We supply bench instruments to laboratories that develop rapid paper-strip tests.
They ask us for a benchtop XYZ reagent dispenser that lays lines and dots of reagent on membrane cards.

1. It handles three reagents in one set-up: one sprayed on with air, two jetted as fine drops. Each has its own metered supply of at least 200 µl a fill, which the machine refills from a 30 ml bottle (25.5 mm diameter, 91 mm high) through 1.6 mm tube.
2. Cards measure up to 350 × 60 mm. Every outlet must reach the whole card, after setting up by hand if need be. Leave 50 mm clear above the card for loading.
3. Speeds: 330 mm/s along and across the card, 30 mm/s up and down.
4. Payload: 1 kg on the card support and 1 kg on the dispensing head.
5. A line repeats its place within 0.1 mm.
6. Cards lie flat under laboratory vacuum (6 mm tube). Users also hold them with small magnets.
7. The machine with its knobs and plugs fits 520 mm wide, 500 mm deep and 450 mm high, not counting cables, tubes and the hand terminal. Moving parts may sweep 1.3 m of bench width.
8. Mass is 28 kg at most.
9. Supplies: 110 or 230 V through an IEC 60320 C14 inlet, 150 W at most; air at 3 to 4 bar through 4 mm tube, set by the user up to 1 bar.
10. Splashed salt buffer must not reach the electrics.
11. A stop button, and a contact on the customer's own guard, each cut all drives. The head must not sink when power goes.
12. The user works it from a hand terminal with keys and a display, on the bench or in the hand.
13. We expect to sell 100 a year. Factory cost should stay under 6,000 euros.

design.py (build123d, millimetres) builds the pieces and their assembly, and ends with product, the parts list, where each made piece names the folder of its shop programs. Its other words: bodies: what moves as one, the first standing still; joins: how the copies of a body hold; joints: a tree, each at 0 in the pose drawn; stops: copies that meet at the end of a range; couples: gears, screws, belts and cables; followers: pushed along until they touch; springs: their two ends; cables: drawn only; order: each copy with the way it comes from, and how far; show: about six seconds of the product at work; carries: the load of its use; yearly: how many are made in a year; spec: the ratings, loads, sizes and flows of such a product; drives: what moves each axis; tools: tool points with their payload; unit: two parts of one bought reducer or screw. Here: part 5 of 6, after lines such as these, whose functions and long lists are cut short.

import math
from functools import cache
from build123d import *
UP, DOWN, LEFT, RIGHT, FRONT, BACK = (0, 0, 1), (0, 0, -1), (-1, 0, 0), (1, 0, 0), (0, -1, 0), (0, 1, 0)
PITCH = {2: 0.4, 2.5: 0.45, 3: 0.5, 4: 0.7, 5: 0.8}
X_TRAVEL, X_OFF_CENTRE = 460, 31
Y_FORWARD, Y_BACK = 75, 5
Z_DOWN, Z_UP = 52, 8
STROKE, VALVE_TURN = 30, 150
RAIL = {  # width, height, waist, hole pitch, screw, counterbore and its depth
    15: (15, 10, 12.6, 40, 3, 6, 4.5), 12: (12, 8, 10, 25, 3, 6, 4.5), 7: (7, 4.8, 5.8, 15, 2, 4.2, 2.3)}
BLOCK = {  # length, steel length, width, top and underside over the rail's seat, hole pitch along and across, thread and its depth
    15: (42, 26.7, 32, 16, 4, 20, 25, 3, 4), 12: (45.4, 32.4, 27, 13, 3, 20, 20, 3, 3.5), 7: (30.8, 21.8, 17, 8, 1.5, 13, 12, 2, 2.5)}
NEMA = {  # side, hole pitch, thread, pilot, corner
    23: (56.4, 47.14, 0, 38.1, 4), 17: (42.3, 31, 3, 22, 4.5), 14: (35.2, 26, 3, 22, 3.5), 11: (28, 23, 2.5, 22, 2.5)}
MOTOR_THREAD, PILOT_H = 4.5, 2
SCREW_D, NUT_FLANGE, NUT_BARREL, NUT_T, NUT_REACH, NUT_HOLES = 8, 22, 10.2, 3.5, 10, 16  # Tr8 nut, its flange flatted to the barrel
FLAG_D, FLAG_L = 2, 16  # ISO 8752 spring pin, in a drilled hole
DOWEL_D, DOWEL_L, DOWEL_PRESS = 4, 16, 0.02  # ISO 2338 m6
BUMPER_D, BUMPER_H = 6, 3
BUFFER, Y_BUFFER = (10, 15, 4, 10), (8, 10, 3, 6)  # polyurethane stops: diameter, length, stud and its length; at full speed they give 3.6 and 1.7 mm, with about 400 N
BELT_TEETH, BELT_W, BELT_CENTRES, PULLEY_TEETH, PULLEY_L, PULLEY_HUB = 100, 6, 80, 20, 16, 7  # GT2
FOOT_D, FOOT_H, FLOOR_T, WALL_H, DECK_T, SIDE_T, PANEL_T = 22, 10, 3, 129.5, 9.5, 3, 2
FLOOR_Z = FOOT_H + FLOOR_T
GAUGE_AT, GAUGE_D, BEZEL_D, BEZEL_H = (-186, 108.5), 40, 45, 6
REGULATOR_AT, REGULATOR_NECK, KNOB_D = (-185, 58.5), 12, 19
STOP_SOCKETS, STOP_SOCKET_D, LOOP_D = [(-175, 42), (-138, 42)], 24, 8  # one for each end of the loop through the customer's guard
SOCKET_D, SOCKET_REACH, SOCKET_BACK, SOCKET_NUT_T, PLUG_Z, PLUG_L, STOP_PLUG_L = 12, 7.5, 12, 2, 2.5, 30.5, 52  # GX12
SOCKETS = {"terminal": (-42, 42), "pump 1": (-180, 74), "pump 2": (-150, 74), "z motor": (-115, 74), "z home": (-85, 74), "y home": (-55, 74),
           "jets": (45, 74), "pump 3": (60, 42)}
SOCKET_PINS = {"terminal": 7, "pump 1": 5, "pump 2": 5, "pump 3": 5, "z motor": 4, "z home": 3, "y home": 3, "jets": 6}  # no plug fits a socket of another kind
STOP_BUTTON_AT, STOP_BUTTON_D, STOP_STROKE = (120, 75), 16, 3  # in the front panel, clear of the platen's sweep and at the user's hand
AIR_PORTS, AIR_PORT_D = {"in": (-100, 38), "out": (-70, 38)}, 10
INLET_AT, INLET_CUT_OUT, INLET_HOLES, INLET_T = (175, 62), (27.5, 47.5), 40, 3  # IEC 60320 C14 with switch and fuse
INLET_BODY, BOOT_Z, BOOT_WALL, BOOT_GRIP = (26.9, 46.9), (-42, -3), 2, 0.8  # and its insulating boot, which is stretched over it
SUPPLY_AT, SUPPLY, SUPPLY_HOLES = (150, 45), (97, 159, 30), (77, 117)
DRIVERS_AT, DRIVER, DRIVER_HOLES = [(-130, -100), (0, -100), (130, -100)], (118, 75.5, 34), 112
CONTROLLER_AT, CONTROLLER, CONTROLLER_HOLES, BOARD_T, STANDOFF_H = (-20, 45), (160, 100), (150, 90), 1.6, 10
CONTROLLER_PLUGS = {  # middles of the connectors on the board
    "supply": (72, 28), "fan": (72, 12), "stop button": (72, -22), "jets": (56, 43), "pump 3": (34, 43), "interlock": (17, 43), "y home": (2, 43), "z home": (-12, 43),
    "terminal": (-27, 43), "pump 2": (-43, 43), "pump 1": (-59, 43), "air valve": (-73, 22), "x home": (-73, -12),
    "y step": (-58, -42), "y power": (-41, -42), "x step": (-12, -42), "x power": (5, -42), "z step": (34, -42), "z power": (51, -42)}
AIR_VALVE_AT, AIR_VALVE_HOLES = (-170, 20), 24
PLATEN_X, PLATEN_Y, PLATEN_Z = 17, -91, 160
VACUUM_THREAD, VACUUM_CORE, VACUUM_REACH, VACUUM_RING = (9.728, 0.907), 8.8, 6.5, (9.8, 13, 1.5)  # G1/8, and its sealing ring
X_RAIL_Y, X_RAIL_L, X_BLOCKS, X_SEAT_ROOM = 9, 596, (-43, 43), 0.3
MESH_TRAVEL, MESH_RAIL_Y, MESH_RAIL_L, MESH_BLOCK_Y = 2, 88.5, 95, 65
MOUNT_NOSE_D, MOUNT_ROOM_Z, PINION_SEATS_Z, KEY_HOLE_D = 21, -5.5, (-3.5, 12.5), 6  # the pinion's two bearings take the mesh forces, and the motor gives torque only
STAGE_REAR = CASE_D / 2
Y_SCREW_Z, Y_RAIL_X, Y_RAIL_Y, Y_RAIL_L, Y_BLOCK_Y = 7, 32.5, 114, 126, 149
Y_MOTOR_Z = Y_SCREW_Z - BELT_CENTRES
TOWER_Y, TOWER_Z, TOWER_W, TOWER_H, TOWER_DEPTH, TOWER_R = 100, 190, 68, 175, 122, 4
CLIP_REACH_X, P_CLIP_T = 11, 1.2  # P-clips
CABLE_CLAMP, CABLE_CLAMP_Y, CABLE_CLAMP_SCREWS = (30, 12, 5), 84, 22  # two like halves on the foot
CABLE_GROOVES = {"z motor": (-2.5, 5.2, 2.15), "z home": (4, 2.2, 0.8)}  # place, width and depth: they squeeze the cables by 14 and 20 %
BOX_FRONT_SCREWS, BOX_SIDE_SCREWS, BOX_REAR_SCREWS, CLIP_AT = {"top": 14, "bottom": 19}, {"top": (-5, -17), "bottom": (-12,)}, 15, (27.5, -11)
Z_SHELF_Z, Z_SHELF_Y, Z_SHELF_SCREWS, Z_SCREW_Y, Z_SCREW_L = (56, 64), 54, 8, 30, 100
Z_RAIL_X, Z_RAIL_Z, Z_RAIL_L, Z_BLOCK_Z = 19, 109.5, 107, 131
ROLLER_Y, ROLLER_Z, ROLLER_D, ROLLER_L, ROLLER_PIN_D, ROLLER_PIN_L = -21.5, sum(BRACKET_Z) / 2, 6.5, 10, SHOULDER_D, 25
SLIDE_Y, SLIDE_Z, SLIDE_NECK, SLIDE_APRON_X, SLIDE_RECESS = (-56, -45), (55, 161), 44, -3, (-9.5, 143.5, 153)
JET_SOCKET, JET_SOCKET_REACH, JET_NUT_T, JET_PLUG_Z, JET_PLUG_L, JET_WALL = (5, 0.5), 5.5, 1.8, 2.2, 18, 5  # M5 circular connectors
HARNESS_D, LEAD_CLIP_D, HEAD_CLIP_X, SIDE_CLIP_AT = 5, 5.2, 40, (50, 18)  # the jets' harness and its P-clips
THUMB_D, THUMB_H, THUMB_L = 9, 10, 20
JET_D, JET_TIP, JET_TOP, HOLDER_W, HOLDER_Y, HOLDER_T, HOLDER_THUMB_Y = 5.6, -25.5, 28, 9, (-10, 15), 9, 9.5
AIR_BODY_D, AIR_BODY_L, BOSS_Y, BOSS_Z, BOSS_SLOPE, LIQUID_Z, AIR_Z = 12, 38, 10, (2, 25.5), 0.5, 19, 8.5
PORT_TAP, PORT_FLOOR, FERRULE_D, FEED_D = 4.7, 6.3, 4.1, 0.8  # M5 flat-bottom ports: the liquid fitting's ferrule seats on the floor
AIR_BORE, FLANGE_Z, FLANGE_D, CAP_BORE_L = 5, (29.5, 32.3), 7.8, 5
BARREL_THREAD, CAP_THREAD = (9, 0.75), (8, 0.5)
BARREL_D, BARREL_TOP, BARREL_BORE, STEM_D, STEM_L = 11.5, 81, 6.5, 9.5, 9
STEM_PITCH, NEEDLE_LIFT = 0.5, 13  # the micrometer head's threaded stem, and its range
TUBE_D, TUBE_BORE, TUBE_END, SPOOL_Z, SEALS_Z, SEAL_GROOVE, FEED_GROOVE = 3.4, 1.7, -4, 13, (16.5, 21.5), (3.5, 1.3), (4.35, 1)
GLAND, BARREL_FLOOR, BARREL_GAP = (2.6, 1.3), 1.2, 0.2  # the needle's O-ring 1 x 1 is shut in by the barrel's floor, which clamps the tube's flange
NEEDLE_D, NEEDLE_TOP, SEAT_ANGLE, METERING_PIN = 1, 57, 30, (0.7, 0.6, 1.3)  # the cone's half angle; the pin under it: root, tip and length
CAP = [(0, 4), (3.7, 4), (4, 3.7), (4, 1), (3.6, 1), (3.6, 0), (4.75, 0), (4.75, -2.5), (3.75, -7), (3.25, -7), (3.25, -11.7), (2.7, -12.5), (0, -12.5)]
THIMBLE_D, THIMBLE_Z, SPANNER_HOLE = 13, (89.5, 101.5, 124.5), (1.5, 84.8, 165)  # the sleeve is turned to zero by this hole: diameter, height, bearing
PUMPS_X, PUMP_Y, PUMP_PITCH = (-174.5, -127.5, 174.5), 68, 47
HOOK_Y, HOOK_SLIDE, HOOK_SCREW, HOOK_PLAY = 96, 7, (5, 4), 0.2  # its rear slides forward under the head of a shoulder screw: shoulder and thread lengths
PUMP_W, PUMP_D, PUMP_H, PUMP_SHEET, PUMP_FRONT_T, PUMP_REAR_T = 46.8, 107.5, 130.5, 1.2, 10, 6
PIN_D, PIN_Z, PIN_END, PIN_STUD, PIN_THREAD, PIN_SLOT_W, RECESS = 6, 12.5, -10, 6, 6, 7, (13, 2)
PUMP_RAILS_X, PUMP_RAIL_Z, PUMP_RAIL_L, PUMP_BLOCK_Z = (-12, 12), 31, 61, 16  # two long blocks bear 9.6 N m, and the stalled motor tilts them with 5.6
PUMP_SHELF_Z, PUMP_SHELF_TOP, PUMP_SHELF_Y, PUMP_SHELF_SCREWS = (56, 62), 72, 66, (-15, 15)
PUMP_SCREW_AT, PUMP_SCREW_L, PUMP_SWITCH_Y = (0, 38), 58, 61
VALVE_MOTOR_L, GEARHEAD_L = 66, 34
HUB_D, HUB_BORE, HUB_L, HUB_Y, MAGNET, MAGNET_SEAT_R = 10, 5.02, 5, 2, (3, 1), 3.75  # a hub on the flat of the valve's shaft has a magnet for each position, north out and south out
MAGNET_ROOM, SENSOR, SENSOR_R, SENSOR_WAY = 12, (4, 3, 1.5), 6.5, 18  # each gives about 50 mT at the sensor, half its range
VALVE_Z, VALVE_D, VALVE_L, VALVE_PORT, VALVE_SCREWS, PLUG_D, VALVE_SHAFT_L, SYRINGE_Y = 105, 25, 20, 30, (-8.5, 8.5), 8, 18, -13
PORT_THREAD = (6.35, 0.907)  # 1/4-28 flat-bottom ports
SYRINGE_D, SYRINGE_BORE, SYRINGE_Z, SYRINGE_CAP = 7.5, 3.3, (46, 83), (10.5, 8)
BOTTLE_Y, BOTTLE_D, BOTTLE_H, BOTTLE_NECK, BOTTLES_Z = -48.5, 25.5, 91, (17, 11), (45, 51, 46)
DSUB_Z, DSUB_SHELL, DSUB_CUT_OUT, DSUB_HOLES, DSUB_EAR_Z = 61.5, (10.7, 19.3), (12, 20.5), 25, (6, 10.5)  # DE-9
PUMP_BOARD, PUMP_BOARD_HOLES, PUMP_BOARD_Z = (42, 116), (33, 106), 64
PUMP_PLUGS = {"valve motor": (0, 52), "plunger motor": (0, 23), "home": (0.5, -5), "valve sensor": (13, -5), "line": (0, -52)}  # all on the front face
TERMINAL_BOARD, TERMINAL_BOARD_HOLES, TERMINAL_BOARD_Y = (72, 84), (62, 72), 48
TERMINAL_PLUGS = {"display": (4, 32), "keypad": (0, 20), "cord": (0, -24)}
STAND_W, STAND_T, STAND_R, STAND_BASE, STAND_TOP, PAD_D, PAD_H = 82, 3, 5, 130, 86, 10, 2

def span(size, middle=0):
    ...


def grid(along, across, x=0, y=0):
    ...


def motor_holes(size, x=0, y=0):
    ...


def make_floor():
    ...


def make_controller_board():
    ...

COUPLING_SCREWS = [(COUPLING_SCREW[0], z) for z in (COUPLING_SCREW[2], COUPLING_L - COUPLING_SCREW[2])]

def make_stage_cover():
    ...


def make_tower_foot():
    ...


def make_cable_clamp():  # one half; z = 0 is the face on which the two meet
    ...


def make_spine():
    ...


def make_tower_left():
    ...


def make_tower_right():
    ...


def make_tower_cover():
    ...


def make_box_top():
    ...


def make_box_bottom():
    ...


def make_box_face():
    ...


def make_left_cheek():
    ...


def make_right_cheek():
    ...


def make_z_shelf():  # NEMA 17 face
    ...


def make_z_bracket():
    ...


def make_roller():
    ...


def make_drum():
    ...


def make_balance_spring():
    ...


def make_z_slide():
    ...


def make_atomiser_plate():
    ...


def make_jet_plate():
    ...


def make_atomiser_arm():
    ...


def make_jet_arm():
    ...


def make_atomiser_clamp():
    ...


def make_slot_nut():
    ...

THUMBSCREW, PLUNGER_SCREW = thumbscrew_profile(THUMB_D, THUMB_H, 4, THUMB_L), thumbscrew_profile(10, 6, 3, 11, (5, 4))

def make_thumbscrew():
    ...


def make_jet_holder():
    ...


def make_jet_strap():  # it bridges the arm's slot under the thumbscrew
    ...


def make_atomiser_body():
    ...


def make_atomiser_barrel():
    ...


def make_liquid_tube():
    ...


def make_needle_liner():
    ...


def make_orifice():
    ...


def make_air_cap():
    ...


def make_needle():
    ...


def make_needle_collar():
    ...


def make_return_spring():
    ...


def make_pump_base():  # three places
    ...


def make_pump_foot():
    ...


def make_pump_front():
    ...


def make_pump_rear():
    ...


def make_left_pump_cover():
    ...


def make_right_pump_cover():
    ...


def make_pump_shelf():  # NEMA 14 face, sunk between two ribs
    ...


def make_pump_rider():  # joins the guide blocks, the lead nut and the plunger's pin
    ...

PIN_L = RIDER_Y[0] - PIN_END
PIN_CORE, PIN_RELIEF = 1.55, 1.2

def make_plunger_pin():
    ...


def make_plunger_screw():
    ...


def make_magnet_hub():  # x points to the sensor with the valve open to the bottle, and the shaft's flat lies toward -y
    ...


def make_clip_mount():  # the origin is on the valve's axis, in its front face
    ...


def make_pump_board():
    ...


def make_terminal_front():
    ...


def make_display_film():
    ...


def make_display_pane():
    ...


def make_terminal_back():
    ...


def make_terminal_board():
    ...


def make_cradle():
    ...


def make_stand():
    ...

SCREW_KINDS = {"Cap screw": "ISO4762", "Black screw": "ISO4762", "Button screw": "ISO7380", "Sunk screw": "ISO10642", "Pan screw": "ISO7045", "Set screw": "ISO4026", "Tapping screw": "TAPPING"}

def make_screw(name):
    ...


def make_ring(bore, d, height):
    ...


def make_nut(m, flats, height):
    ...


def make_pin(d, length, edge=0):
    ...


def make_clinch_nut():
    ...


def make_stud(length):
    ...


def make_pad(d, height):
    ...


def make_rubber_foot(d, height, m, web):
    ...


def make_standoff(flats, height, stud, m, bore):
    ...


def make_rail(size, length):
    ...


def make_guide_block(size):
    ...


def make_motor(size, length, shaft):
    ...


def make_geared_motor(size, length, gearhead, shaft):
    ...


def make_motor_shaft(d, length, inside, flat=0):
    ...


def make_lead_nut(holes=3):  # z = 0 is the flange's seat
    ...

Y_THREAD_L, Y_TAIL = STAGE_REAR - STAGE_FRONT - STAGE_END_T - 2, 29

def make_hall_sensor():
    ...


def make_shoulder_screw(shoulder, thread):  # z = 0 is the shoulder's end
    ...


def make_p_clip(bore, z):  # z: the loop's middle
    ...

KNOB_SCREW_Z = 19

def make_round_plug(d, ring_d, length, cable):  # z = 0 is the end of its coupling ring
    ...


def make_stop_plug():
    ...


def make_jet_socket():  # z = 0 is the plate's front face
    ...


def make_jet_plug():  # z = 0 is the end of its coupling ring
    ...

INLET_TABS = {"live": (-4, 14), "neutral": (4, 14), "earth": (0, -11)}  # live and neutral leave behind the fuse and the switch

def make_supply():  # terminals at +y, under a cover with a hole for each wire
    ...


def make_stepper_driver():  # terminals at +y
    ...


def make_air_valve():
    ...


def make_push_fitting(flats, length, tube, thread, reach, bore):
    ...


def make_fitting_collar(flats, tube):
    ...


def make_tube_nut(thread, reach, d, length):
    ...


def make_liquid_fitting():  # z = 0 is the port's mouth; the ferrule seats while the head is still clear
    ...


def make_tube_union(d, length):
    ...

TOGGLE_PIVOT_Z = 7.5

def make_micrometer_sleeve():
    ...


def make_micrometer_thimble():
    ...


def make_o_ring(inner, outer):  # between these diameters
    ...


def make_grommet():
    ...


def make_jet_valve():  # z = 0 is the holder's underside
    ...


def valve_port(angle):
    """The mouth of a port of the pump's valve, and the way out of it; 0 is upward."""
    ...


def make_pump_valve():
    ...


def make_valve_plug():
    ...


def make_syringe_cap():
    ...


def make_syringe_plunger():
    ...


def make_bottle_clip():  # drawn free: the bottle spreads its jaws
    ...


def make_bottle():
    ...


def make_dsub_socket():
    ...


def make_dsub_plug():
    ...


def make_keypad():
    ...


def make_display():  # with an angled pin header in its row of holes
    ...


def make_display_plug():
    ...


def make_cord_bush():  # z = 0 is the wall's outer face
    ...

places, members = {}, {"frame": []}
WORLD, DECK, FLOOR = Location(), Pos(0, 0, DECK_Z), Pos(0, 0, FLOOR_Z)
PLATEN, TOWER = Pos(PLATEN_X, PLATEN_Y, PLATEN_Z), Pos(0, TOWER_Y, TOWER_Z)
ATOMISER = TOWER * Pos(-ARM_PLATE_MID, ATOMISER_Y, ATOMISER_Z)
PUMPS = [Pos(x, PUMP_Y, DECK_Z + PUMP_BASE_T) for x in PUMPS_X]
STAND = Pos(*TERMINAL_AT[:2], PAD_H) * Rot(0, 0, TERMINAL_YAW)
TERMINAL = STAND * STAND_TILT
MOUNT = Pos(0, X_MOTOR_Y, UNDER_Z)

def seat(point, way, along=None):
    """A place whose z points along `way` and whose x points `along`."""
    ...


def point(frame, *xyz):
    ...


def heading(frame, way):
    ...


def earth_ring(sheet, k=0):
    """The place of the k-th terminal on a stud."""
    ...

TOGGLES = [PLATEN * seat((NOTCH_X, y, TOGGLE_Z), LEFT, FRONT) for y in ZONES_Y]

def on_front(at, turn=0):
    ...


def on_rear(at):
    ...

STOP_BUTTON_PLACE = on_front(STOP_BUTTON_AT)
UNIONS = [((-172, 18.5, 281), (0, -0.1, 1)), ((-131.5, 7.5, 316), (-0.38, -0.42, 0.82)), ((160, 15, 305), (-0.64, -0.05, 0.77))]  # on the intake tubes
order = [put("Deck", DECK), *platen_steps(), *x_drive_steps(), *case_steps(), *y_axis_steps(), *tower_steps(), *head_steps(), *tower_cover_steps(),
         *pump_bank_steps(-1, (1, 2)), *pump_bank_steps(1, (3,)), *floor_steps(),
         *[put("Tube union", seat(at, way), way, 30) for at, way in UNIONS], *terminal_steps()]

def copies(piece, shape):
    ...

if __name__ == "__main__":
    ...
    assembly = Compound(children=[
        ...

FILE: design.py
        places["Stage cover"][0] * make_stage_cover(),  # Stage cover-1
        places["Tower foot"][0] * make_tower_foot(),  # Tower foot-1
        places["Spine"][0] * make_spine(),  # Spine-1
        places["Grommet"][0] * make_grommet(),  # Grommet-1
        places["Tower left"][0] * make_tower_left(),  # Tower left-1
        places["Tower right"][0] * make_tower_right(),  # Tower right-1
        *copies("Cable clamp", make_cable_clamp()),  # Cable clamp
        places["Box bottom"][0] * make_box_bottom(),  # Box bottom-1
        places["Box top"][0] * make_box_top(),  # Box top-1
        places["Z shelf"][0] * make_z_shelf(),  # Z shelf-1
        places["Z motor"][0] * make_motor(17, 34, SCREW_D),  # Z motor-1
        places["Z motor screw"][0] * make_motor_shaft(SCREW_D, Z_SCREW_L, 34),  # Z motor screw-1
        places["Z motor nut"][0] * make_lead_nut(),  # Z motor nut-1
        places["Z bracket"][0] * make_z_bracket(),  # Z bracket-1
        places["Box face"][0] * make_box_face(),  # Box face-1
        places["Z rail"][0] * make_rail(12, Z_RAIL_L),  # Z rail-1
        places["Z guide block"][0] * make_guide_block(12),  # Z guide block-1
        places["Left cheek"][0] * make_left_cheek(),  # Left cheek-1
        places["Right cheek"][0] * make_right_cheek(),  # Right cheek-1
        places["Roller"][0] * make_roller(),  # Roller-1
        places["Roller pin"][0] * make_shoulder_screw(ROLLER_PIN_L, 7),  # Roller pin-1
        places["Balance spring"][0] * make_balance_spring(),  # Balance spring-1
        places["Drum"][0] * make_drum(),  # Drum-1
        places["Tower cover"][0] * make_tower_cover(),  # Tower cover-1
        *copies("Tube clip", make_p_clip(5.6, -0.5)),  # Tube clip
        *copies("Lead clip", make_p_clip(LEAD_CLIP_D, LEAD_CLIP_D / 2 + P_CLIP_T)),  # Lead clip
        places["Z slide"][0] * make_z_slide(),  # Z slide-1
        places["Atomiser plate"][0] * make_atomiser_plate(),  # Atomiser plate-1
        places["Jet plate"][0] * make_jet_plate(),  # Jet plate-1
        *copies("Jet socket", make_jet_socket()),  # Jet socket
        *copies("Panel nut M5", make_nut(JET_SOCKET[0], 7, JET_NUT_T)),  # Panel nut M5
        *copies("Jet plug", make_jet_plug()),  # Jet plug
        places["Jet arm"][0] * make_jet_arm(),  # Jet arm-1
        places["Atomiser arm"][0] * make_atomiser_arm(),  # Atomiser arm-1
        *copies("Jet holder", make_jet_holder()),  # Jet holder
        *copies("Jet strap", make_jet_strap()),  # Jet strap
        *copies("Jet valve", make_jet_valve()),  # Jet valve
        *copies("Jet union", make_tube_union(3.8, JET_TOP - 17)),  # Jet union
        *copies("Thumbscrew", make_thumbscrew()),  # Thumbscrew
        places["Atomiser body"][0] * make_atomiser_body(),  # Atomiser body-1
        places["Liquid tube"][0] * make_liquid_tube(),  # Liquid tube-1
        places["Needle liner"][0] * make_needle_liner(),  # Needle liner-1
        places["Orifice"][0] * make_orifice(),  # Orifice-1
        *copies("O-ring", make_o_ring(SEAL_GROOVE[0], AIR_BORE)),  # O-ring
        places["Needle seal"][0] * make_o_ring(NEEDLE_D, GLAND[0]),  # Needle seal-1
        places["Air cap"][0] * make_air_cap(),  # Air cap-1
        places["Atomiser barrel"][0] * make_atomiser_barrel(),  # Atomiser barrel-1
        places["Return spring"][0] * make_return_spring(),  # Return spring-1
        places["Needle"][0] * make_needle(),  # Needle-1
        places["Needle collar"][0] * make_needle_collar(),  # Needle collar-1
        places["Atomiser clamp"][0] * make_atomiser_clamp(),  # Atomiser clamp-1
        places["Micrometer sleeve"][0] * make_micrometer_sleeve(),  # Micrometer sleeve-1
        places["Micrometer thimble"][0] * make_micrometer_thimble(),  # Micrometer thimble-1
        places["Liquid fitting"][0] * make_liquid_fitting(),  # Liquid fitting-1
        places["Air fitting"][0] * make_push_fitting(8, 11, 4, 5, 3.5, 2),  # Air fitting-1
        places["Air collar"][0] * make_fitting_collar(8, 4),  # Air collar-1
        places["Slot nut"][0] * make_slot_nut(),  # Slot nut-1
        *copies("Pump base", make_pump_base()),  # Pump base
        *copies("Pump hook", make_shoulder_screw(*HOOK_SCREW)),  # Pump hook
        *copies("Pump front", make_pump_front()),  # Pump front
        *copies("Pump rail", make_rail(7, PUMP_RAIL_L)),  # Pump rail
        *copies("Pump guide block", make_guide_block(7)),  # Pump guide block
        *copies("Valve motor", make_geared_motor(11, VALVE_MOTOR_L, GEARHEAD_L, 5)),  # Valve motor
        *copies("Valve motor shaft", make_motor_shaft(5, VALVE_SHAFT_L, VALVE_MOTOR_L, 15)),  # Valve motor shaft
        *copies("Magnet hub", make_magnet_hub()),  # Magnet hub
        *copies("Valve magnet", make_pin(*MAGNET, 0.15)),  # Valve magnet
        *copies("Valve sensor", make_hall_sensor()),  # Valve sensor
        *copies("Pump foot", make_pump_foot()),  # Pump foot
        *copies("Pump shelf", make_pump_shelf()),  # Pump shelf
        *copies("Pump motor", make_motor(14, 28, SCREW_D)),  # Pump motor
        *copies("Pump motor screw", make_motor_shaft(SCREW_D, PUMP_SCREW_L, 28)),  # Pump motor screw
        *copies("Pump motor nut", make_lead_nut()),  # Pump motor nut
        *copies("Pump rider", make_pump_rider()),  # Pump rider
        *copies("Plunger pin", make_plunger_pin()),  # Plunger pin
        *copies("Pump rear", make_pump_rear()),  # Pump rear
        *copies("D-sub socket", make_dsub_socket()),  # D-sub socket
        *copies("Jack post", make_standoff(4.75, 5, 6, 3, 4)),  # Jack post
        *copies("Standoff", make_standoff(5.5, STANDOFF_H, 5, 3, 6)),  # Standoff
        *copies("Pump board", make_pump_board()),  # Pump board
        *copies("Left pump cover", make_left_pump_cover()),  # Left pump cover
        *copies("Right pump cover", make_right_pump_cover()),  # Right pump cover
        *copies("D-sub plug", make_dsub_plug()),  # D-sub plug
        *copies("Pump valve", make_pump_valve()),  # Pump valve
        *copies("Valve plug", make_valve_plug()),  # Valve plug
        *copies("Clip mount", make_clip_mount()),  # Clip mount
        *copies("Bottle clip", make_bottle_clip()),  # Bottle clip
        *copies("Syringe cap", make_syringe_cap()),  # Syringe cap
        *copies("Syringe barrel", make_ring(SYRINGE_BORE, SYRINGE_D, SYRINGE_Z[1] - SYRINGE_Z[0])),  # Syringe barrel
        *copies("Syringe plunger", make_syringe_plunger()),  # Syringe plunger
        *copies("Plunger screw", make_plunger_screw()),  # Plunger screw
        *copies("Port nut", make_tube_nut(PORT_THREAD[0], 5.5, 6.4, 15)),  # Port nut
        *copies("Bottle", make_bottle()),  # Bottle
        places["Floor"][0] * make_floor(),  # Floor-1
        *copies("Clinch nut", make_clinch_nut()),  # Clinch nut
        places["Floor stud"][0] * make_stud(18),  # Floor stud-1
        *copies("Foot", make_rubber_foot(FOOT_D, FOOT_H, 4, 4)),  # Foot
        places["Power supply"][0] * make_supply(),  # Power supply-1
        *copies("Stepper driver", make_stepper_driver()),  # Stepper driver
        places["Controller board"][0] * make_controller_board(),  # Controller board-1
        places["Air valve"][0] * make_air_valve(),  # Air valve-1
        places["Plug 7 pins"][0] * make_round_plug(SOCKET_D, 15, PLUG_L, 5),  # Plug 7 pins-1
        *copies("Plug 5 pins", make_round_plug(SOCKET_D, 15, PLUG_L, 5)),  # Plug 5 pins
        places["Plug 4 pins"][0] * make_round_plug(SOCKET_D, 15, PLUG_L, 5),  # Plug 4 pins-1
        *copies("Plug 3 pins", make_round_plug(SOCKET_D, 15, PLUG_L, 5)),  # Plug 3 pins
        places["Plug 6 pins"][0] * make_round_plug(SOCKET_D, 15, PLUG_L, 5),  # Plug 6 pins-1
        *copies("Stop plug", make_stop_plug()),  # Stop plug
        *copies("Tube union", make_tube_union(6, 24)),  # Tube union
        places["Stand"][0] * make_stand(),  # Stand-1
        *copies("Stand pad", make_pad(PAD_D, PAD_H)),  # Stand pad
        places["Cradle"][0] * make_cradle(),  # Cradle-1
        places["Terminal front"][0] * make_terminal_front(),  # Terminal front-1
        places["Keypad"][0] * make_keypad(),  # Keypad-1
        places["Display pane"][0] * make_display_pane(),  # Display pane-1
        places["Display film"][0] * make_display_film(),  # Display film-1
        places["Display"][0] * make_display(),  # Display-1
        places["Display plug"][0] * make_display_plug(),  # Display plug-1
        places["Terminal board"][0] * make_terminal_board(),  # Terminal board-1
        places["Terminal back"][0] * make_terminal_back(),  # Terminal back-1
        places["Cord bush"][0] * make_cord_bush(),  # Cord bush-1
        *copies("Black screw M2.5x10", make_screw("Black screw M2.5x10")),  # Black screw M2.5x10
        *copies("Black screw M3x10", make_screw("Black screw M3x10")),  # Black screw M3x10
        *copies("Black screw M3x12", make_screw("Black screw M3x12")),  # Black screw M3x12
        *copies("Black screw M3x30", make_screw("Black screw M3x30")),  # Black screw M3x30
        *copies("Black screw M3x8", make_screw("Black screw M3x8")),  # Black screw M3x8
        *copies("Black screw M4x16", make_screw("Black screw M4x16")),  # Black screw M4x16
        *copies("Button screw M3x12", make_screw("Button screw M3x12")),  # Button screw M3x12
        *copies("Button screw M3x20", make_screw("Button screw M3x20")),  # Button screw M3x20
        *copies("Button screw M3x6", make_screw("Button screw M3x6")),  # Button screw M3x6
        *copies("Button screw M3x8", make_screw("Button screw M3x8")),  # Button screw M3x8
        *copies("Button screw M4x10", make_screw("Button screw M4x10")),  # Button screw M4x10
        places["Button screw M4x20"][0] * make_screw("Button screw M4x20"),  # Button screw M4x20-1
        *copies("Button screw M4x6", make_screw("Button screw M4x6")),  # Button screw M4x6
        *copies("Button screw M4x8", make_screw("Button screw M4x8")),  # Button screw M4x8
        places["Button screw M5x20"][0] * make_screw("Button screw M5x20"),  # Button screw M5x20-1
        *copies("Button screw M5x6", make_screw("Button screw M5x6")),  # Button screw M5x6
        *copies("Cap screw M2x12", make_screw("Cap screw M2x12")),  # Cap screw M2x12
        *copies("Cap screw M2x6", make_screw("Cap screw M2x6")),  # Cap screw M2x6
        *copies("Cap screw M2.5x8", make_screw("Cap screw M2.5x8")),  # Cap screw M2.5x8
        *copies("Cap screw M3x10", make_screw("Cap screw M3x10")),  # Cap screw M3x10
        *copies("Cap screw M3x12", make_screw("Cap screw M3x12")),  # Cap screw M3x12
        *copies("Cap screw M3x14", make_screw("Cap screw M3x14")),  # Cap screw M3x14
        *copies("Cap screw M3x16", make_screw("Cap screw M3x16")),  # Cap screw M3x16
        *copies("Cap screw M3x18", make_screw("Cap screw M3x18")),  # Cap screw M3x18
        *copies("Cap screw M3x6", make_screw("Cap screw M3x6")),  # Cap screw M3x6
        *copies("Cap screw M3x8", make_screw("Cap screw M3x8")),  # Cap screw M3x8
        *copies("Cap screw M4x18", make_screw("Cap screw M4x18")),  # Cap screw M4x18
        *copies("Cap screw M4x30", make_screw("Cap screw M4x30")),  # Cap screw M4x30
        *copies("Cap screw M5x12", make_screw("Cap screw M5x12")),  # Cap screw M5x12
        *copies("Pan screw M4x10", make_screw("Pan screw M4x10")),  # Pan screw M4x10
        places["Set screw M12x16"][0] * make_screw("Set screw M12x16"),  # Set screw M12x16-1
        *copies("Set screw M3x3", make_screw("Set screw M3x3")),  # Set screw M3x3
        *copies("Set screw M3x5", make_screw("Set screw M3x5")),  # Set screw M3x5
        *copies("Set screw M3x6", make_screw("Set screw M3x6")),  # Set screw M3x6
        *copies("Sunk screw M3x10", make_screw("Sunk screw M3x10")),  # Sunk screw M3x10
        *copies("Sunk screw M3x8", make_screw("Sunk screw M3x8")),  # Sunk screw M3x8
        *copies("Sunk screw M4x18", make_screw("Sunk screw M4x18")),  # Sunk screw M4x18
        *copies("Tapping screw 2.2x6.5", make_screw("Tapping screw 2.2x6.5")),  # Tapping screw 2.2x6.5
        *copies("Tapping screw 2.2x9.5", make_screw("Tapping screw 2.2x9.5")),  # Tapping screw 2.2x9.5
        *copies("Tapping screw 2.9x13", make_screw("Tapping screw 2.9x13")),  # Tapping screw 2.9x13
    ])

# ======== The product
ALLOY, SHEET_ALLOY, STAINLESS, WETTED = "aluminium 6061-T6", "aluminium 5052-H32", "stainless steel 303", "stainless steel 316"
BLACK, SATIN = "#1b1b1d anodised", "#d2d3cf anodised"


def thread(male, d, pitch, start, end):
    return {"male": male, "d": d, "pitch": pitch, "from": list(start), "to": list(end)}


def tapped_holes(m, points, z0, z1):
    return [thread(False, m, PITCH[m], (*p, z0), (*p, z1)) for p in points]


def axial(male, d, pitch, z0, z1):
    return [thread(male, d, pitch, (0, 0, z0), (0, 0, z1))]


def made(material, finish, *names, **more):
    return {name: {"folder": name.lower().replace(" ", "_"), "material": material, "finish": finish, **more} for name in names}


def bought(name, material, finish, grams, threads=None, **more):
    return {"bought": name, "material": material, "finish": finish, "grams": grams, **({"threads": threads} if threads else {}), **more}


def guide_pieces(axis, size, length, rail_grams, block_grams):
    name = f"profile rail and carriage miniature {size}, {length} long"
    top, _, along, across, m, deep = BLOCK[size][3:]
    return {f"{axis} rail": bought(name, "bearing steel", "ground steel", rail_grams),
            f"{axis} guide block": bought(name, "bearing steel", "ground steel", block_grams, tapped_holes(m, grid(along, across), top, top - deep))}


def motor_piece(name, size, grams):
    m = NEMA[size][2]
    return bought(name, "laminated steel", "black paint", grams, tapped_holes(m, motor_holes(size), 0, -MOTOR_THREAD) if m else None)


def lead_nut_piece(name, flange_tapped=True):
    return bought(name, "brass", "brass", 9, axial(False, SCREW_D, 2, -NUT_T - 1.5, NUT_REACH) + tapped_holes(3, [(x, 0) for x in span(NUT_HOLES)], 0, -NUT_T) * flange_tapped)


def buffer_piece(sizes, grams):
    d, length, m, stud = sizes
    return bought(f"polyurethane stop buffer {d} x {length}, 90 Shore A, with steel stud M{m} x {stud}", "TPU", "black rubber", grams, axial(True, m, PITCH[m], 0, -stud))


X_MOTOR = "NEMA stepper motor 23, 56 x 56, 0.9 degree steps, round shaft 8, 1.2 N m, 2.8 A"
Y_MOTOR = "NEMA stepper motor 17, 42 x 48, D shaft 5, 0.55 N m, 1.7 A"
Z_MOTOR = "lead screw stepper motor 17 x 34, Tr8 x 2, 100 long, 0.26 N m, 1.3 A"
PUMP_MOTOR = "lead screw stepper motor 14 x 28, Tr8 x 2, 58 long, 0.12 N m, 0.6 A"
VALVE_MOTOR = "geared stepper motor 11, 28 x 66, 0.06 N m, 0.6 A, planetary gearbox 10:1, D shaft 5"
Y_SCREW = "lead screw Tr8 x 16 with anti-backlash nut, ends machined"
GAUGE, REGULATOR = "panel pressure gauge 40, 0 to 1 bar, 4 mm tube", "miniature air regulator, 4 bar in, 0 to 1 bar out, 4 mm tube"
SYRINGE, VALVE = "glass pump syringe 250 ul, 30 mm stroke, 1/4-28", "three-port rotary plug valve, PCTFE, 1/4-28 ports"
MICROMETER = "micrometer head 0 to 13 with 1 mm of overrun, friction thimble, sleeve turns to set zero, threaded stem M9.5 x 0.5"
JET, TOGGLE = "micro dispensing solenoid valve 24 V 0.5 W with ceramic tip", "miniature push-in toggle valve cartridge, stepped 7 / 6.2 / 4.2, with a locking flat"
STOP_BUTTON = "latching mushroom stop switch 16 mm, two normally closed contacts, 24 V 3 A"
VACUUM_FITTING, AIR_FITTING = "push-in pneumatic fitting G1/8, 6 mm tube, straight", "push-in pneumatic fitting M5, 4 mm tube, compact"

pieces = {
    **made(ALLOY, SATIN, "Deck", "Top rail", "Atomiser arm", "Jet arm", "Atomiser clamp", "Slot nut", "Jet holder", "Z shelf", "Z bracket", "Nut block", "Pump shelf", "Pump rider",
           "Spill collar", "Motor mount", "Abutment", "Buffer block"),
    **made("aluminium 6063-T6", SATIN, "Bottom rail"),
    **made(SHEET_ALLOY, "brushed aluminium", "Side plate", "Floor", "Name plate"),
    **made(SHEET_ALLOY, SATIN, "Front panel", "Rear panel", "Jet strap"),
    **made(ALLOY, BLACK, "Platen body", "Stage side", "Stage front", "Motor plate", "Carriage", "Tower foot", "Spine", "Tower left", "Tower right",
           "Box top", "Box bottom", "Box face", "Z slide", "Atomiser plate", "Jet plate", "Pump base", "Pump front", "Pump rear", "Clip mount"),
    **made("aluminium 6063-T6", BLACK, "Front strip", "Rear strip"),
    **made(SHEET_ALLOY, BLACK, "Tower cover", "Left cheek", "Right cheek", "Left pump cover", "Right pump cover", "Pump foot", "Cradle", "Stage cover"),
    **made("stainless steel 430", "polished stainless steel", "Platen top"),
    **made("steel C45", "blackened steel", "Rack"),
    **made("alloy steel 42CrMo4", "blackened steel", "Pinion"),
    **made("acetal (POM)", "black plastic", "Drum", "Cable clamp"),
    **made("acetal (POM)", "#6b3a34 plastic", "Roller"),
    **made("PA12", "black plastic", "Belt guard", "Terminal front", "Terminal back"),
    **made("acrylic", "#6e6448 plastic", "Stand"),
    **made("PET", "#2a2a9a plastic", "Display film"),
    **made("PC", "clear", "Display pane"),
    **made("PTFE", "white plastic", "Needle liner"),
    **made("brass C360", "brass", "Magnet hub"),
    **made("stainless spring steel 301", "stainless steel", "Balance spring", flexible=True),
    **made("stainless steel 304", "stainless steel", "Return spring", "Mesh spring"),
    **made(STAINLESS, "stainless steel", "Needle collar"),
    **made(WETTED, "stainless steel", "Liquid tube", "Orifice", "Needle"),
    **made(WETTED, "stainless steel", "Atomiser body", threads=axial(False, *BARREL_THREAD, AIR_BODY_L, FLANGE_Z[0] + 1.5) + axial(False, *CAP_THREAD, 0, CAP_BORE_L - 0.2)),
    **made(STAINLESS, "stainless steel", "Atomiser barrel", threads=axial(True, *BARREL_THREAD, FLANGE_Z[1], AIR_BODY_L - 1.5) + axial(False, STEM_D, STEM_PITCH, BARREL_TOP, BARREL_TOP - STEM_L)),
    **made(STAINLESS, "stainless steel", "Air cap", threads=axial(True, *CAP_THREAD, 1, CAP[0][1])),
    **made(STAINLESS, "stainless steel", "Thumbscrew", threads=axial(True, 4, PITCH[4], -1.5, -THUMB_L)),
    **made(STAINLESS, "stainless steel", "Plunger screw", threads=axial(True, 3, PITCH[3], -1.5, PLUNGER_SCREW[0][1])),
    **made(STAINLESS, "stainless steel", "Plunger pin", threads=axial(True, 4, PITCH[4], -PIN_RELIEF, -PIN_STUD) + axial(False, 3, PITCH[3], PIN_L, PIN_L - PIN_THREAD)),
    **made("FR4", "green plastic", "Controller board", "Pump board", "Terminal board"),
    **guide_pieces("X", 15, X_RAIL_L, 632, 59), **guide_pieces("Y", 15, Y_RAIL_L, 134, 59), **guide_pieces("Z", 12, Z_RAIL_L, 70, 54),
    **guide_pieces("Mesh", 12, MESH_RAIL_L, 62, 54), **guide_pieces("Pump", 7, PUMP_RAIL_L, 13, 15),
    "X motor": motor_piece(X_MOTOR, 23, 680), "X motor shaft": bought(X_MOTOR, STAINLESS, "ground steel", 20),
    "Pinion bearing": bought("flanged ball bearing F688ZZ, 8 x 16 x 5", "bearing steel", "ground steel", 4),  # its two rings are drawn as one
    "Pinion shim": bought("shim ring 8 x 10 x 0.5", "spring steel", "steel", 0.1),
    "Coupling": bought("bellows coupling 19 x 27, clamp hubs, bores 8 and 8, 1.5 N m", "aluminium", "aluminium", 14,
                       [thread(False, 2.5, PITCH[2.5], (x, 0.5, z), (x, 6.5, z)) for x, z in COUPLING_SCREWS]),
    "Y motor": motor_piece(Y_MOTOR, 17, 350), "Y motor shaft": bought(Y_MOTOR, STAINLESS, "ground steel", 10),
    "Z motor": motor_piece(Z_MOTOR, 17, 205), "Z motor nut": lead_nut_piece(Z_MOTOR),
    "Z motor screw": bought(Z_MOTOR, STAINLESS, "rolled steel", 44, axial(True, SCREW_D, 2, 3, Z_SCREW_L)),
    "Pump motor": motor_piece(PUMP_MOTOR, 14, 130), "Pump motor nut": lead_nut_piece(PUMP_MOTOR),
    "Pump motor screw": bought(PUMP_MOTOR, STAINLESS, "rolled steel", 28, axial(True, SCREW_D, 2, 3, PUMP_SCREW_L)),
    "Valve motor": motor_piece(VALVE_MOTOR, 11, 200), "Valve motor shaft": bought(VALVE_MOTOR, STAINLESS, "ground steel", 12),
    "Valve magnet": {"bought": f"MAGNET {MAGNET[0]}x{MAGNET[1]}"},
    "Valve sensor": bought("linear Hall sensor SS49E with three flying leads, 5 V", "epoxy", "black plastic", 0.05),
    "Y lead screw": bought(Y_SCREW, STAINLESS, "rolled steel", 47, axial(True, SCREW_D, 2, 1, Y_THREAD_L - 1.5)), "Y lead nut": lead_nut_piece(Y_SCREW, False),
    "Screw bearing": bought("flanged ball bearing F685ZZ, 5 x 11 x 5", "bearing steel", "ground steel", 2),  # its two rings are drawn as one
    "Shim": bought("shim ring 5 x 7 x 1", "spring steel", "steel", 0.15),
    "Pulley": bought("timing pulley GT2, 20 teeth, 6 mm belt, bore 5", "aluminium", "aluminium", 6, [thread(False, 3, PITCH[3], (0, 2.5, PULLEY_HUB / 2), (0, 8, PULLEY_HUB / 2))]),
    "Timing belt": bought(f"toothed belt GT2, 6 wide, endless, {BELT_TEETH} teeth", "rubber", "black rubber", 1.5, flexible=True),
    "Home switch": bought("slotted optical switch with four flying leads, OPB840W, 5 V", "PC", "black plastic", 3),
    "Lead bush": bought("rubber sealing bush 2.5 x 10 x 4, NBR", "rubber NBR", "black rubber", 0.35),
    "Flag pin": bought(f"slotted spring pin ISO 8752 {FLAG_D} x {FLAG_L}, heavy duty", "spring steel", "blackened steel", 0.24),
    "Dowel": {"bought": f"ISO2338 {DOWEL_D}x{DOWEL_L}"}, "Nut M3": {"bought": "ISO4032 M3"}, "Nut M4": {"bought": "ISO4032 M4"},
    "Clinch nut": {"bought": "CLINCH M4"}, "Panel stud": {"bought": "STUD M4x8"}, "Rear stud": {"bought": "STUD M4x12"}, "Floor stud": {"bought": "STUD M4x18"},
    "Serrated washer": bought("serrated lock washer DIN 6798 A 4.3", "spring steel", "zinc steel", 0.1),  # drawn flat
    "Bumper": {"bought": f"FOOT {BUMPER_D}x{BUMPER_H}"}, "Stand pad": {"bought": f"FOOT {PAD_D}x{PAD_H}", "finish": "clear"},
    "Buffer": buffer_piece(BUFFER, 2.6), "Y buffer": buffer_piece(Y_BUFFER, 1.1),
    "Foot": bought("rubber foot 22 x 10 with steel washer, screw hole M4", "rubber", "black rubber", 4),
    "Roller pin": bought("shoulder screw 4 x 25, M3, 12.9", "alloy steel 12.9", "zinc steel", 3.6, axial(True, 3, PITCH[3], 0, -7)),
    "Pump hook": bought("shoulder screw 4 x 5, M3, 12.9", "alloy steel 12.9", "zinc steel", 1.5, axial(True, 3, PITCH[3], 0, -HOOK_SCREW[1])),
    "Tube clip": bought("nylon P-clip 5", "PA6", "black plastic", 0.4), "Lead clip": bought("nylon P-clip 5, flat-lying", "PA6", "black plastic", 0.4),
    "Zone valve": bought(TOGGLE, "brass", "nickel", 6), "Zone valve lever": bought(TOGGLE, "PA6", "black plastic", 0.3),
    "Vacuum fitting": bought(VACUUM_FITTING, "brass", "brass", 13, axial(True, *VACUUM_THREAD, 0, -VACUUM_RING[2] - VACUUM_REACH)), "Vacuum collar": bought(VACUUM_FITTING, "acetal", "#e0552c plastic", 0.4),
    "Vacuum seal": bought("sealing ring for G1/8, 9.8 x 13 x 1.5", "PA6", "white plastic", 0.1),
    "Zone seal": bought("O-ring 2.5 x 1, NBR", "rubber NBR", "black rubber", 0.01), "Zone outer seal": bought("O-ring 4.5 x 1, NBR", "rubber NBR", "black rubber", 0.02),
    "Air fitting": bought(AIR_FITTING, "brass", "nickel", 4, axial(True, 5, PITCH[5], 0, -3.5)), "Air collar": bought(AIR_FITTING, "acetal", "#e0652c plastic", 0.2),
    "Gauge case": bought(GAUGE, "steel", "chrome", 70, axial(True, GAUGE_D, 1, -1, -20)), "Gauge dial": bought(GAUGE, "aluminium", "white paint", 2),
    "Gauge pointer": bought(GAUGE, "aluminium", "black paint", 0.1), "Gauge glass": bought(GAUGE, "acrylic", "clear", 1.3),  # the pointer is drawn fixed at zero
    "Gauge ring": bought("gauge mounting ring M40 x 1", "brass", "nickel", 10, axial(False, GAUGE_D, 1, 0, 5)),
    "Regulator": bought(REGULATOR, "brass", "nickel", 90, axial(True, REGULATOR_NECK, 1, -PANEL_T, 7) + axial(False, 5, 0.5, 7, -13)),
    "Regulator spindle": bought(REGULATOR, "brass", "nickel", 5, axial(True, 5, 0.5, 0, 20)),
    "Regulator knob": bought("fluted knob 19 with brass insert, bore 5, set screw M3", "ABS", "black plastic", 5, [thread(False, 3, PITCH[3], (0, -2.5, KNOB_SCREW_Z), (0, -9, KNOB_SCREW_Z))]),
    "Stop switch": bought(STOP_BUTTON, "PA6", "black plastic", 12, axial(True, STOP_BUTTON_D, 1, 0, -12)), "Stop cap": bought(STOP_BUTTON, "ABS", "red plastic", 5),
    "Grommet": bought("rubber grommet for an 8 mm hole, 8 x 5, 1.5 mm panel", "rubber", "black rubber", 0.5, flexible=True),
    "Panel nut M16": bought("panel nut M16 x 1", "brass", "nickel", 2, axial(False, STOP_BUTTON_D, 1, 0, 3)),
    "Panel nut M5": bought("panel nut M5 x 0.5", "brass", "nickel", 0.3, axial(False, *JET_SOCKET, 0, JET_NUT_T)),
    "Jet socket": bought("M5 circular panel socket, 3 pins, 60 V 1 A, keyed", "brass", "nickel", 1.5, axial(True, *JET_SOCKET, -JET_WALL, JET_SOCKET_REACH)),
    "Jet plug": bought("M5 circular cable plug, 3 contacts, 60 V 1 A, keyed", "PA6", "black plastic", 1.5, axial(False, *JET_SOCKET, 0, JET_SOCKET_REACH - JET_PLUG_Z)),
    "Panel nut M10": bought("panel nut M10 x 1", "brass", "nickel", 1.7, axial(False, AIR_PORT_D, 1, 0, 3)),
    "Panel nut M12": bought("panel nut M12 x 1", "brass", "nickel", 1, axial(False, SOCKET_D, 1, 0, SOCKET_NUT_T)),
    "Panel nut M24": bought("panel nut M24 x 1", "PA6", "black plastic", 0.7, axial(False, STOP_SOCKET_D, 1, 0, SOCKET_NUT_T)),
    **{f"Socket {n} pins": bought(f"GX12 panel socket, {n} pins, 125 V, {5 if n < 5 else 3} A, keyed", "zinc", "nickel", 6.2, axial(True, SOCKET_D, 1, -PANEL_T, SOCKET_REACH))
       for n in sorted({*SOCKET_PINS.values()})},

    **{f"Plug {n} pins": bought(f"GX12 cable plug, {n} contacts, 125 V, {5 if n < 5 else 3} A, keyed", "zinc", "black plastic", 12.6, axial(False, SOCKET_D, 1, 0, SOCKET_REACH - PLUG_Z))
       for n in sorted({*SOCKET_PINS.values()})},  # body and coupling ring are drawn as one
    "Stop socket": bought("circular plastic panel socket, shell 13, 9 pins, 10 A, keyed", "PA6", "black plastic", 9, axial(True, STOP_SOCKET_D, 1, -PANEL_T, SOCKET_REACH)),
    "Stop plug": bought("circular plastic cable plug, shell 13, 9 contacts, 10 A, keyed", "PA6", "black plastic", 24, axial(False, STOP_SOCKET_D, 1, 0, SOCKET_REACH - PLUG_Z)),
    "Air bulkhead": bought("push-in bulkhead union M10 x 1, 4 mm tube", "brass", "nickel", 12, axial(True, AIR_PORT_D, 1, -PANEL_T, 14)),
    "Mains inlet": bought("mains entry module IEC 60320 C14 with two-pole switch and fuse, 250 V 10 A", "PA6 V0", "black plastic", 30),
    "Inlet boot": bought("insulating boot for a mains entry module, 250 V", "rubber EPDM", "black rubber", 15),
    "Fan": bought("axial fan 60 x 60 x 15, 24 V 2 W", "PBT", "black plastic", 41),  # its rotor is drawn fixed
    "Power supply": bought("enclosed power supply 110/230 V to 24 V 150 W, 6.5 A, with terminal cover, 159 x 97 x 30", "aluminium", "aluminium", 480, tapped_holes(3, grid(*SUPPLY_HOLES), 0, 4.5)),
    "Stepper driver": bought("microstepping driver 20 to 50 V, 4.2 A peak, 118 x 75.5 x 34", "aluminium", "black paint", 230),
    "Air valve": bought("3/2 solenoid air valve 24 V 2 W, 4 mm tube", "aluminium", "aluminium", 60, tapped_holes(3, [(0, y) for y in span(AIR_VALVE_HOLES)], 0, 5)),
    "Earth terminal": bought("ring terminal M4, 1.5 mm2", "copper", "tin", 1),
    "Standoff": bought("hexagon standoff M3 x 10, male and female", "brass", "brass", 2, axial(True, 3, PITCH[3], 0, -5) + axial(False, 3, PITCH[3], STANDOFF_H, STANDOFF_H - 6)),
    "Jack post": bought("D-sub jack post M3", "brass", "nickel", 0.9, axial(True, 3, PITCH[3], 0, -6) + axial(False, 3, PITCH[3], 5, 1)),
    "D-sub socket": bought("D-sub 9 panel socket, 5 A", "steel", "nickel", 6), "D-sub plug": bought("D-sub 9 plug with metal hood, 5 A", "zinc", "nickel", 32),
    "Pump valve": bought(VALVE, "PCTFE", "#ded8c8 plastic", 17, [thread(False, *PORT_THREAD, mouth, mouth - way * 5.5) for mouth, way in map(valve_port, (-VALVE_PORT, VALVE_PORT, 180))]),
    "Valve plug": bought(VALVE, "PTFE", "white plastic", 1.4),
    "Port nut": bought("flangeless tube nut 1/4-28 with ferrule, 1.6 mm tube", "PEEK", "#8a6a40 plastic", 0.8, axial(True, *PORT_THREAD, 0, -5.5)),
    "Liquid fitting": bought("flangeless tube nut M5 with ferrule for a flat-bottom port, 1.6 mm tube", "PEEK", "#8a7040 plastic", 0.9, axial(True, 5, PITCH[5], 0.5, 1 - PORT_TAP)),
    "Tube union": bought("inline filter union, 1.6 mm tube", "PEEK", "#7a5c30 plastic", 0.8),
    "Syringe cap": bought(SYRINGE, STAINLESS, "stainless steel", 6, axial(True, *PORT_THREAD, VALVE_Z - VALVE_D / 2, VALVE_Z - VALVE_D / 2 + 5.5)),
    "Syringe barrel": bought(SYRINGE, "glass", "clear", 3), "Syringe plunger": bought(SYRINGE, STAINLESS, "stainless steel", 2),
    "Bottle": bought("round-bottom bottle 30 ml, 25.5 x 91", "PP", "clear", 7),
    "Bottle clip": bought("plastic-coated tool clip 25, 12 wide, hole M3", "spring steel", "black plastic", 3.6, flexible=True),
    "Micrometer sleeve": bought(MICROMETER, "steel", "satin chrome", 14, axial(False, 5, 0.5, THIMBLE_Z[1] - 12, THIMBLE_Z[1]) + axial(True, STEM_D, STEM_PITCH, BARREL_TOP, BARREL_TOP - STEM_L)),
    "Micrometer thimble": bought(MICROMETER, "steel", "satin chrome", 22, axial(True, 5, 0.5, THIMBLE_Z[1] - 13 - NEEDLE_LIFT, THIMBLE_Z[1] + 1)),
    "O-ring": bought("O-ring 3.5 x 1, FKM", "rubber FKM", "black rubber", 0.02), "Needle seal": bought("O-ring 1 x 1, FKM", "rubber FKM", "black rubber", 0.01),
    "Jet valve": bought(JET, "stainless steel 316", "stainless steel", 3), "Jet union": bought(JET, "PEEK", "#4d8a4a plastic", 0.1),
    "Keypad": bought("membrane keypad, 45 keys", "PET", "#2a2a9a plastic", 10),
    "Display": bought("character LCD module 2004, 20 x 4, 98 x 60, 5 V, with an angled pin header 1 x 16, pitch 2.54", "glass", "#30343a plastic", 68),
    "Display plug": bought("crimp housing 1 x 16, pitch 2.54, keyed, on a 16-way ribbon", "PA6", "black plastic", 1.5),
    "Cord bush": bought("strain relief bushing, hole 8 x 7.3, round cord 3.8", "PA6", "black plastic", 0.54),
    # Set screws, the roller's pin, the plunger pins and the screws of guides and lead nuts go in with threadlocker, which isn't drawn
    **{name: {"bought": f"{SCREW_KINDS[name.rsplit(' ', 1)[0]]} {name.rsplit(' ', 1)[1]}", "finish": "blackened steel" if name.startswith("Black") else "stainless steel"}
       for name in places if name.rsplit(" ", 1)[0] in SCREW_KINDS},
}

PUMP_NUMBERS = range(1, len(PUMPS) + 1)
NEEDLE_OPEN = 720  # the thimble's usual setting: the needle is lifted 1 mm


def joint(name, kind, on, at, axis, limits=None, moves=None, **more):
    return {"name": name, "type": kind, "on": on, "moves": moves or name, "at": at, "axis": list(axis), **({"range": limits} if limits else {}), **more}


X_RANGE = [-X_TRAVEL / 2 - X_OFF_CENTRE, X_TRAVEL / 2 - X_OFF_CENTRE]
joints = [
    joint("x", "slide", "frame", point(DECK, 0, PLATEN_Y + X_RAIL_Y, 10), RIGHT, X_RANGE, "platen"),
    joint("x mesh", "slide", "frame", point(MOUNT, 0, MESH_BLOCK_Y, -RAIL[12][1]), BACK, [0, MESH_TRAVEL]),
    joint("x pinion", "hinge", "x mesh", point(MOUNT, 0, 0, PINION_SEATS_Z[0]), UP),
    joint("y", "slide", "frame", point(DECK, 0, Y_BLOCK_Y, Y_SCREW_Z), FRONT, [-Y_BACK, Y_FORWARD], "tower"),
    joint("y screw", "hinge", "frame", point(DECK, 0, STAGE_REAR, Y_SCREW_Z), BACK),
    joint("y motor", "hinge", "frame", point(DECK, 0, STAGE_REAR, Y_MOTOR_Z), BACK),
    joint("z", "slide", "tower", point(TOWER, Z_RAIL_X, SLIDE_Y[1] + 8, Z_BLOCK_Z), UP, [-Z_DOWN, Z_UP], "head"),
    joint("z screw", "hinge", "tower", point(TOWER, 0, Z_SCREW_Y, Z_SHELF_Z[0]), UP),
    joint("thimble", "screw", "head", point(ATOMISER, 0, 0, THIMBLE_Z[1]), UP, [0, 360 * NEEDLE_LIFT / 0.5], pitch=0.5, holds_by=["Micrometer thimble-1", "Micrometer sleeve-1"]),
    joint("regulator", "screw", "frame", point(on_front(REGULATOR_AT), 0, 0, 0), FRONT, [-1440, 720], pitch=0.5, holds_by=["Regulator spindle-1", "Regulator-1"]),
    joint("stop", "slide", "frame", point(STOP_BUTTON_PLACE, 0, 0, 0), BACK, [0, STOP_STROKE], holds_by=["Stop cap-1", "Stop switch-1"]),
    joint("terminal", "slide", "frame", point(STAND, 0, 0, 0), FRONT, [0, 120], loose=True),
    *[joint(f"zone {n}", "hinge", "platen", point(place, 0, 0, TOGGLE_PIVOT_Z), BACK, [0, 90], holds_by=[f"Zone valve lever-{n}", f"Zone valve-{n}"]) for n, place in enumerate(TOGGLES, 1)],
    joint("needle", "slide", "head", point(ATOMISER, 0, 0, FLANGE_Z[1]), UP, [0, NEEDLE_LIFT]),
    *[j for n, pump in zip(PUMP_NUMBERS, PUMPS) for j in (
        joint(f"plunger {n}", "slide", "frame", point(pump, 0, PUMP_FRONT_T + 4, PUMP_BLOCK_Z), UP, [0, STROKE]),
        joint(f"pump screw {n}", "hinge", "frame", point(pump, *PUMP_SCREW_AT, PUMP_SHELF_Z[1]), UP),
        joint(f"valve {n}", "hinge", "frame", point(pump, 0, 0, VALVE_Z), FRONT, [0, VALVE_TURN]))]]  # the Hall sensor finds a magnet at each of its two positions


# ======== Cables and tubes
# Rails
#   mains   110 or 230 V, 3 A fuse: inlet (fuse in the live, two-pole switch, under a boot) -> covered terminals of the power supply;
#           earth -> stud in the floor -> supply, and -> rear panel -> deck -> front panel; each lead end has a ring terminal and a nut or
#           screw of its own. The supply's 0 V is linked to earth
#   24 V    power supply, 6.5 A -> controller (F1, 6.3 A); behind fuses of 0.5 A each the 5 V converter, and the fan with the stop circuit
#   drives  24 V behind the 10 A contacts of K1 and K2 in series, and a transistor that ramps the rail up once both have closed:
#           X driver 1.4 A, Y 0.8 A, Z 0.5 A; three pumps 0.5 A (a 1 A fuse each); jets and air valve 0.17 A (0.5 A fuse)
#   5 V     converter on the controller, 1 A: processor, three home switches, terminal; each pump has a 5 V regulator of its own
# Stop: the guard's own contact, wired from one stop socket to the other, feeds the two contacts of the latching button, and each contact the coil of
#   one relay, so either cuts all motors and valves. The processor reads both coils, the point between the contacts and the rail, and won't start
#   if a contact has welded; the terminal's red key lets it drop both relays too. No axis has a brake: Z hangs on a self-locking screw.
# Motors (open loop, no encoders)
#   X 2.8 A, Y 1.7 A, Z 1.3 A: a 4.2 A microstepping driver each, fed by a power pair and a step, direction and enable cable; 4 x 0.75 mm2 to
#   the motor, Z through the rear socket "z motor" (5 A) and a loop into the tower
#   plunger and valve motors, 0.6 A: two driver chips on each pump's board, which report a stall; 24 V and RS-485 (biased at the controller)
#   through the sockets "pump 1" to "pump 3" and a D-sub plug. The fifth wire is the address: the controller ties it to 0 V by 2k2, 10k or 47k,
#   and the pump reads 0.9, 2.5 or 4.1 V against its own 10k, so the socket, and not the pump, has the number
# Inputs: home switches X (through the deck), Y and Z (sockets "y home", "z home"), plungers and the valves' Hall sensors (pump boards);
#   keypad and display (terminal board, coiled cord; a 16-way ribbon of 2.54 mm pitch to the display)
# Outputs: a transistor with a freewheel diode for the air valve, and for each of the four jet sockets on the head (socket "jets", one harness)
# Each lead and tube from the floor to the rest of the case has a loop that lets the floor down by SERVICE_DROP, all connected.
# Air: bulkhead -> regulator and gauge -> air valve -> bulkhead -> atomiser. Reagent: bottle -> filter -> pump valve -> jet or atomiser.
def via(x, y, z, way=None, body="frame", frame=WORLD):
    return body, Vector(point(frame, x, y, z)), way and Vector(heading(frame, tuple(way)))


def cable(d, finish, *points):
    """Where a point has no direction, the cable runs from the point before toward the one after."""
    through = []
    for (_, before, _), (body, at, way), (_, after, _) in zip(points[:1] + points, points, points[1:] + points[-1:]):
        way = way or sum((leg.normalized() for leg in (at - before, after - at) if leg.length), Vector())
        through.append([body, [round(v, 2) for v in at], [round(v, 3) for v in way.normalized()]])
    return {"d": d, "finish": finish, "through": through}


def on_controller(plug, way, rise=0, aside=0):
    x, y = CONTROLLER_PLUGS[plug]
    return via(CONTROLLER_AT[0] + x, CONTROLLER_AT[1] + y + aside, FLOOR_Z + STANDOFF_H + BOARD_T + rise, way)


def on_supply(screw, way):
    """A wire's points at a terminal of the supply and over its cover."""
    ends = [via(SUPPLY_AT[0] + 9.5 * screw, SUPPLY_AT[1] + SUPPLY[1] / 2 - 7, FLOOR_Z + z, way) for z in (18, SUPPLY[2] + 3)]
    return ends if way == UP else ends[::-1]


def on_driver(axis, x, way):
    return via(x, DRIVER[1] / 2, 16, way, frame=FLOOR * Pos(*DRIVERS_AT["yxz".index(axis)]))


def on_inlet(tab):
    return [via(*INLET_TABS[tab], z, DOWN, frame=on_rear(INLET_AT)) for z in (-32, BOOT_Z[0] - 2)]


def course(*points, frame=WORLD):
    return [via(*p, frame=frame) for p in points]


def in_socket(at):
    return via(0, 0, -SOCKET_BACK, UP, frame=on_rear(at))


def to_socket(plug, at, d=3, aside=0):
    """A lead from the controller to the rear panel, with its loop standing up under the deck."""
    (x0, y0), (x1, z1) = (CONTROLLER_AT[k] + CONTROLLER_PLUGS[plug][k] for k in (0, 1)), at
    return cable(d, LEAD, on_controller(plug, UP, aside=aside), *course((x0 + aside, y0 - 30, 80), (0.7 * x0 + 0.3 * x1, y0 - 22, 128), (0.2 * x0 + 0.8 * x1, 108, 122), (x1, 128, z1 + 16)), in_socket(at))


def on_earth(sheet, way, k=0):
    return via(16, 0, 2, way, frame=earth_ring(sheet, k))


def from_plug(name, aside=0):
    return via(aside, 0, PLUG_L, UP, frame=on_rear(SOCKETS[name]))


def on_tower(x, y, z, way=None, body="tower"):
    return via(x, y, z, way, body, TOWER)


def on_head(x, y, z, way=None):
    return on_tower(x, y, z, way, "head")


def through_lead_clip(clip, body, *along):
    return [via(CLIP_REACH_X, y, LEAD_CLIP_D / 2 + P_CLIP_T, (0, along[1] - along[0], 0), body, clip) for y in along]


def through_clamp(lead):
    return [on_tower(CABLE_GROOVES[lead][0], y, CABLE_CLAMP[2], FRONT) for y in span(CABLE_CLAMP[1] + 2, CABLE_CLAMP_Y)[::-1]]


def on_terminal(plug, z, way=DOWN):
    return via(-TERMINAL_PLUGS[plug][0], TERMINAL_BOARD_Y + TERMINAL_PLUGS[plug][1], z, way, "terminal", TERMINAL)


def pump_cables(n):
    frame, (x, _), face = PUMPS[n - 1], SOCKETS[f"pump {n}"], PUMP_D - PUMP_REAR_T - STANDOFF_H - BOARD_T
    pads = {name: [via(u, face - rise, PUMP_BOARD_Z + v, FRONT, frame=frame) for rise in (0, 7.5)] for name, (u, v) in PUMP_PLUGS.items()}
    loop = [(-180, 258, 76), (-180, 290, 80), (-178, 296, 112), (-175, 276, 171)] if n == 1 else [(x, 252 + 6 * n, 108), ((x + PUMPS_X[n - 1]) / 2, 262 + 6 * n, 170)]
    valve_socket_y = PUMP_FRONT_T + VALVE_MOTOR_L - 4.5
    inner = {  # thickness, and the way on from the board; the line is a flat five-way lead that passes under the board's edge, beside the hook
        "line": (1.4, [(-4, 78, 7.5), (-9, 82.5, 3, BACK), (-9, 90.5, 3, BACK), (-9, 95.5, 8, UP), (0, 94, DSUB_Z - 4.5, UP), (0, PUMP_D - 9, DSUB_Z, BACK)]),
        "plunger motor": (3, [(PUMP_SCREW_AT[0], PUMP_SCREW_AT[1] + NEMA[14][0] / 2 - 4, PUMP_SHELF_Z[1] + 23.5, FRONT)]),
        "valve motor": (1.4, [(-4.5, 78, 116, LEFT), (-17, 78, 104, DOWN), (-17, 75, 91, DOWN), (-8, valve_socket_y, 82, RIGHT), (0, valve_socket_y, 90, UP),
                              (0, valve_socket_y, VALVE_Z - NEMA[11][0] / 2 + 4, UP)]),
        "home": (2, [(0, 75, 65.5, UP), (0, 68, 72, FRONT), (0, PUMP_SWITCH_Y, 65, DOWN), (0, PUMP_SWITCH_Y, PUMP_SHELF_Z[0], DOWN)]),
        "valve sensor": (1.4, [(18, 73, 72, UP), (18, 66, 110), (10, 45, 123), (0, 18, 122, FRONT), (0, 10, 122, FRONT), (0, 5, 117, DOWN), (0, 5, VALVE_Z + SENSOR_R + SENSOR[2], DOWN)])}
    return [cable(5, LEAD, from_plug(f"pump {n}"), *course(*loop), via(0, PUMP_D + 44, DSUB_Z, FRONT, frame=frame)),
            *[cable(d, LEAD, *pads[name], *course(*points, frame=frame)) for name, (d, points) in inner.items()]]


def in_port(n, angle, inward):
    """A tube's two points in the nut of a pump's valve."""
    mouth, way = valve_port(angle)
    ends = [via(*(mouth + way * reach), -way if inward else way, frame=PUMPS[n - 1] * Pos(0, 0, VALVE_Z)) for reach in (-5.5, 16)]
    return ends[::-1] if inward else ends


def intake(n, *arch):
    (at, way), bottle = UNIONS[n - 1], PUMPS[n - 1] * Pos(0, BOTTLE_Y, BOTTLES_Z[n - 1])
    union = [via(0, 0, z, UP, frame=seat(at, way)) for z in (0, 24)]
    return cable(1.6, TUBE, via(0, 0, 3, UP, frame=bottle), via(0, 0, 60 if n == 1 else 78, UP, frame=bottle), *union, *[via(*p) for p in arch], *in_port(n, -VALVE_PORT, True))


def over_tower(x, *loop):
    """A tube's loop above the pumps, and its way through a clip on the tower."""
    return [*[via(*p) for p in loop], on_tower(x, CLIP_AT[1] + 12, TOWER_H - 0.5, FRONT), on_tower(x, CLIP_AT[1] - 8, TOWER_H - 0.5, FRONT)]
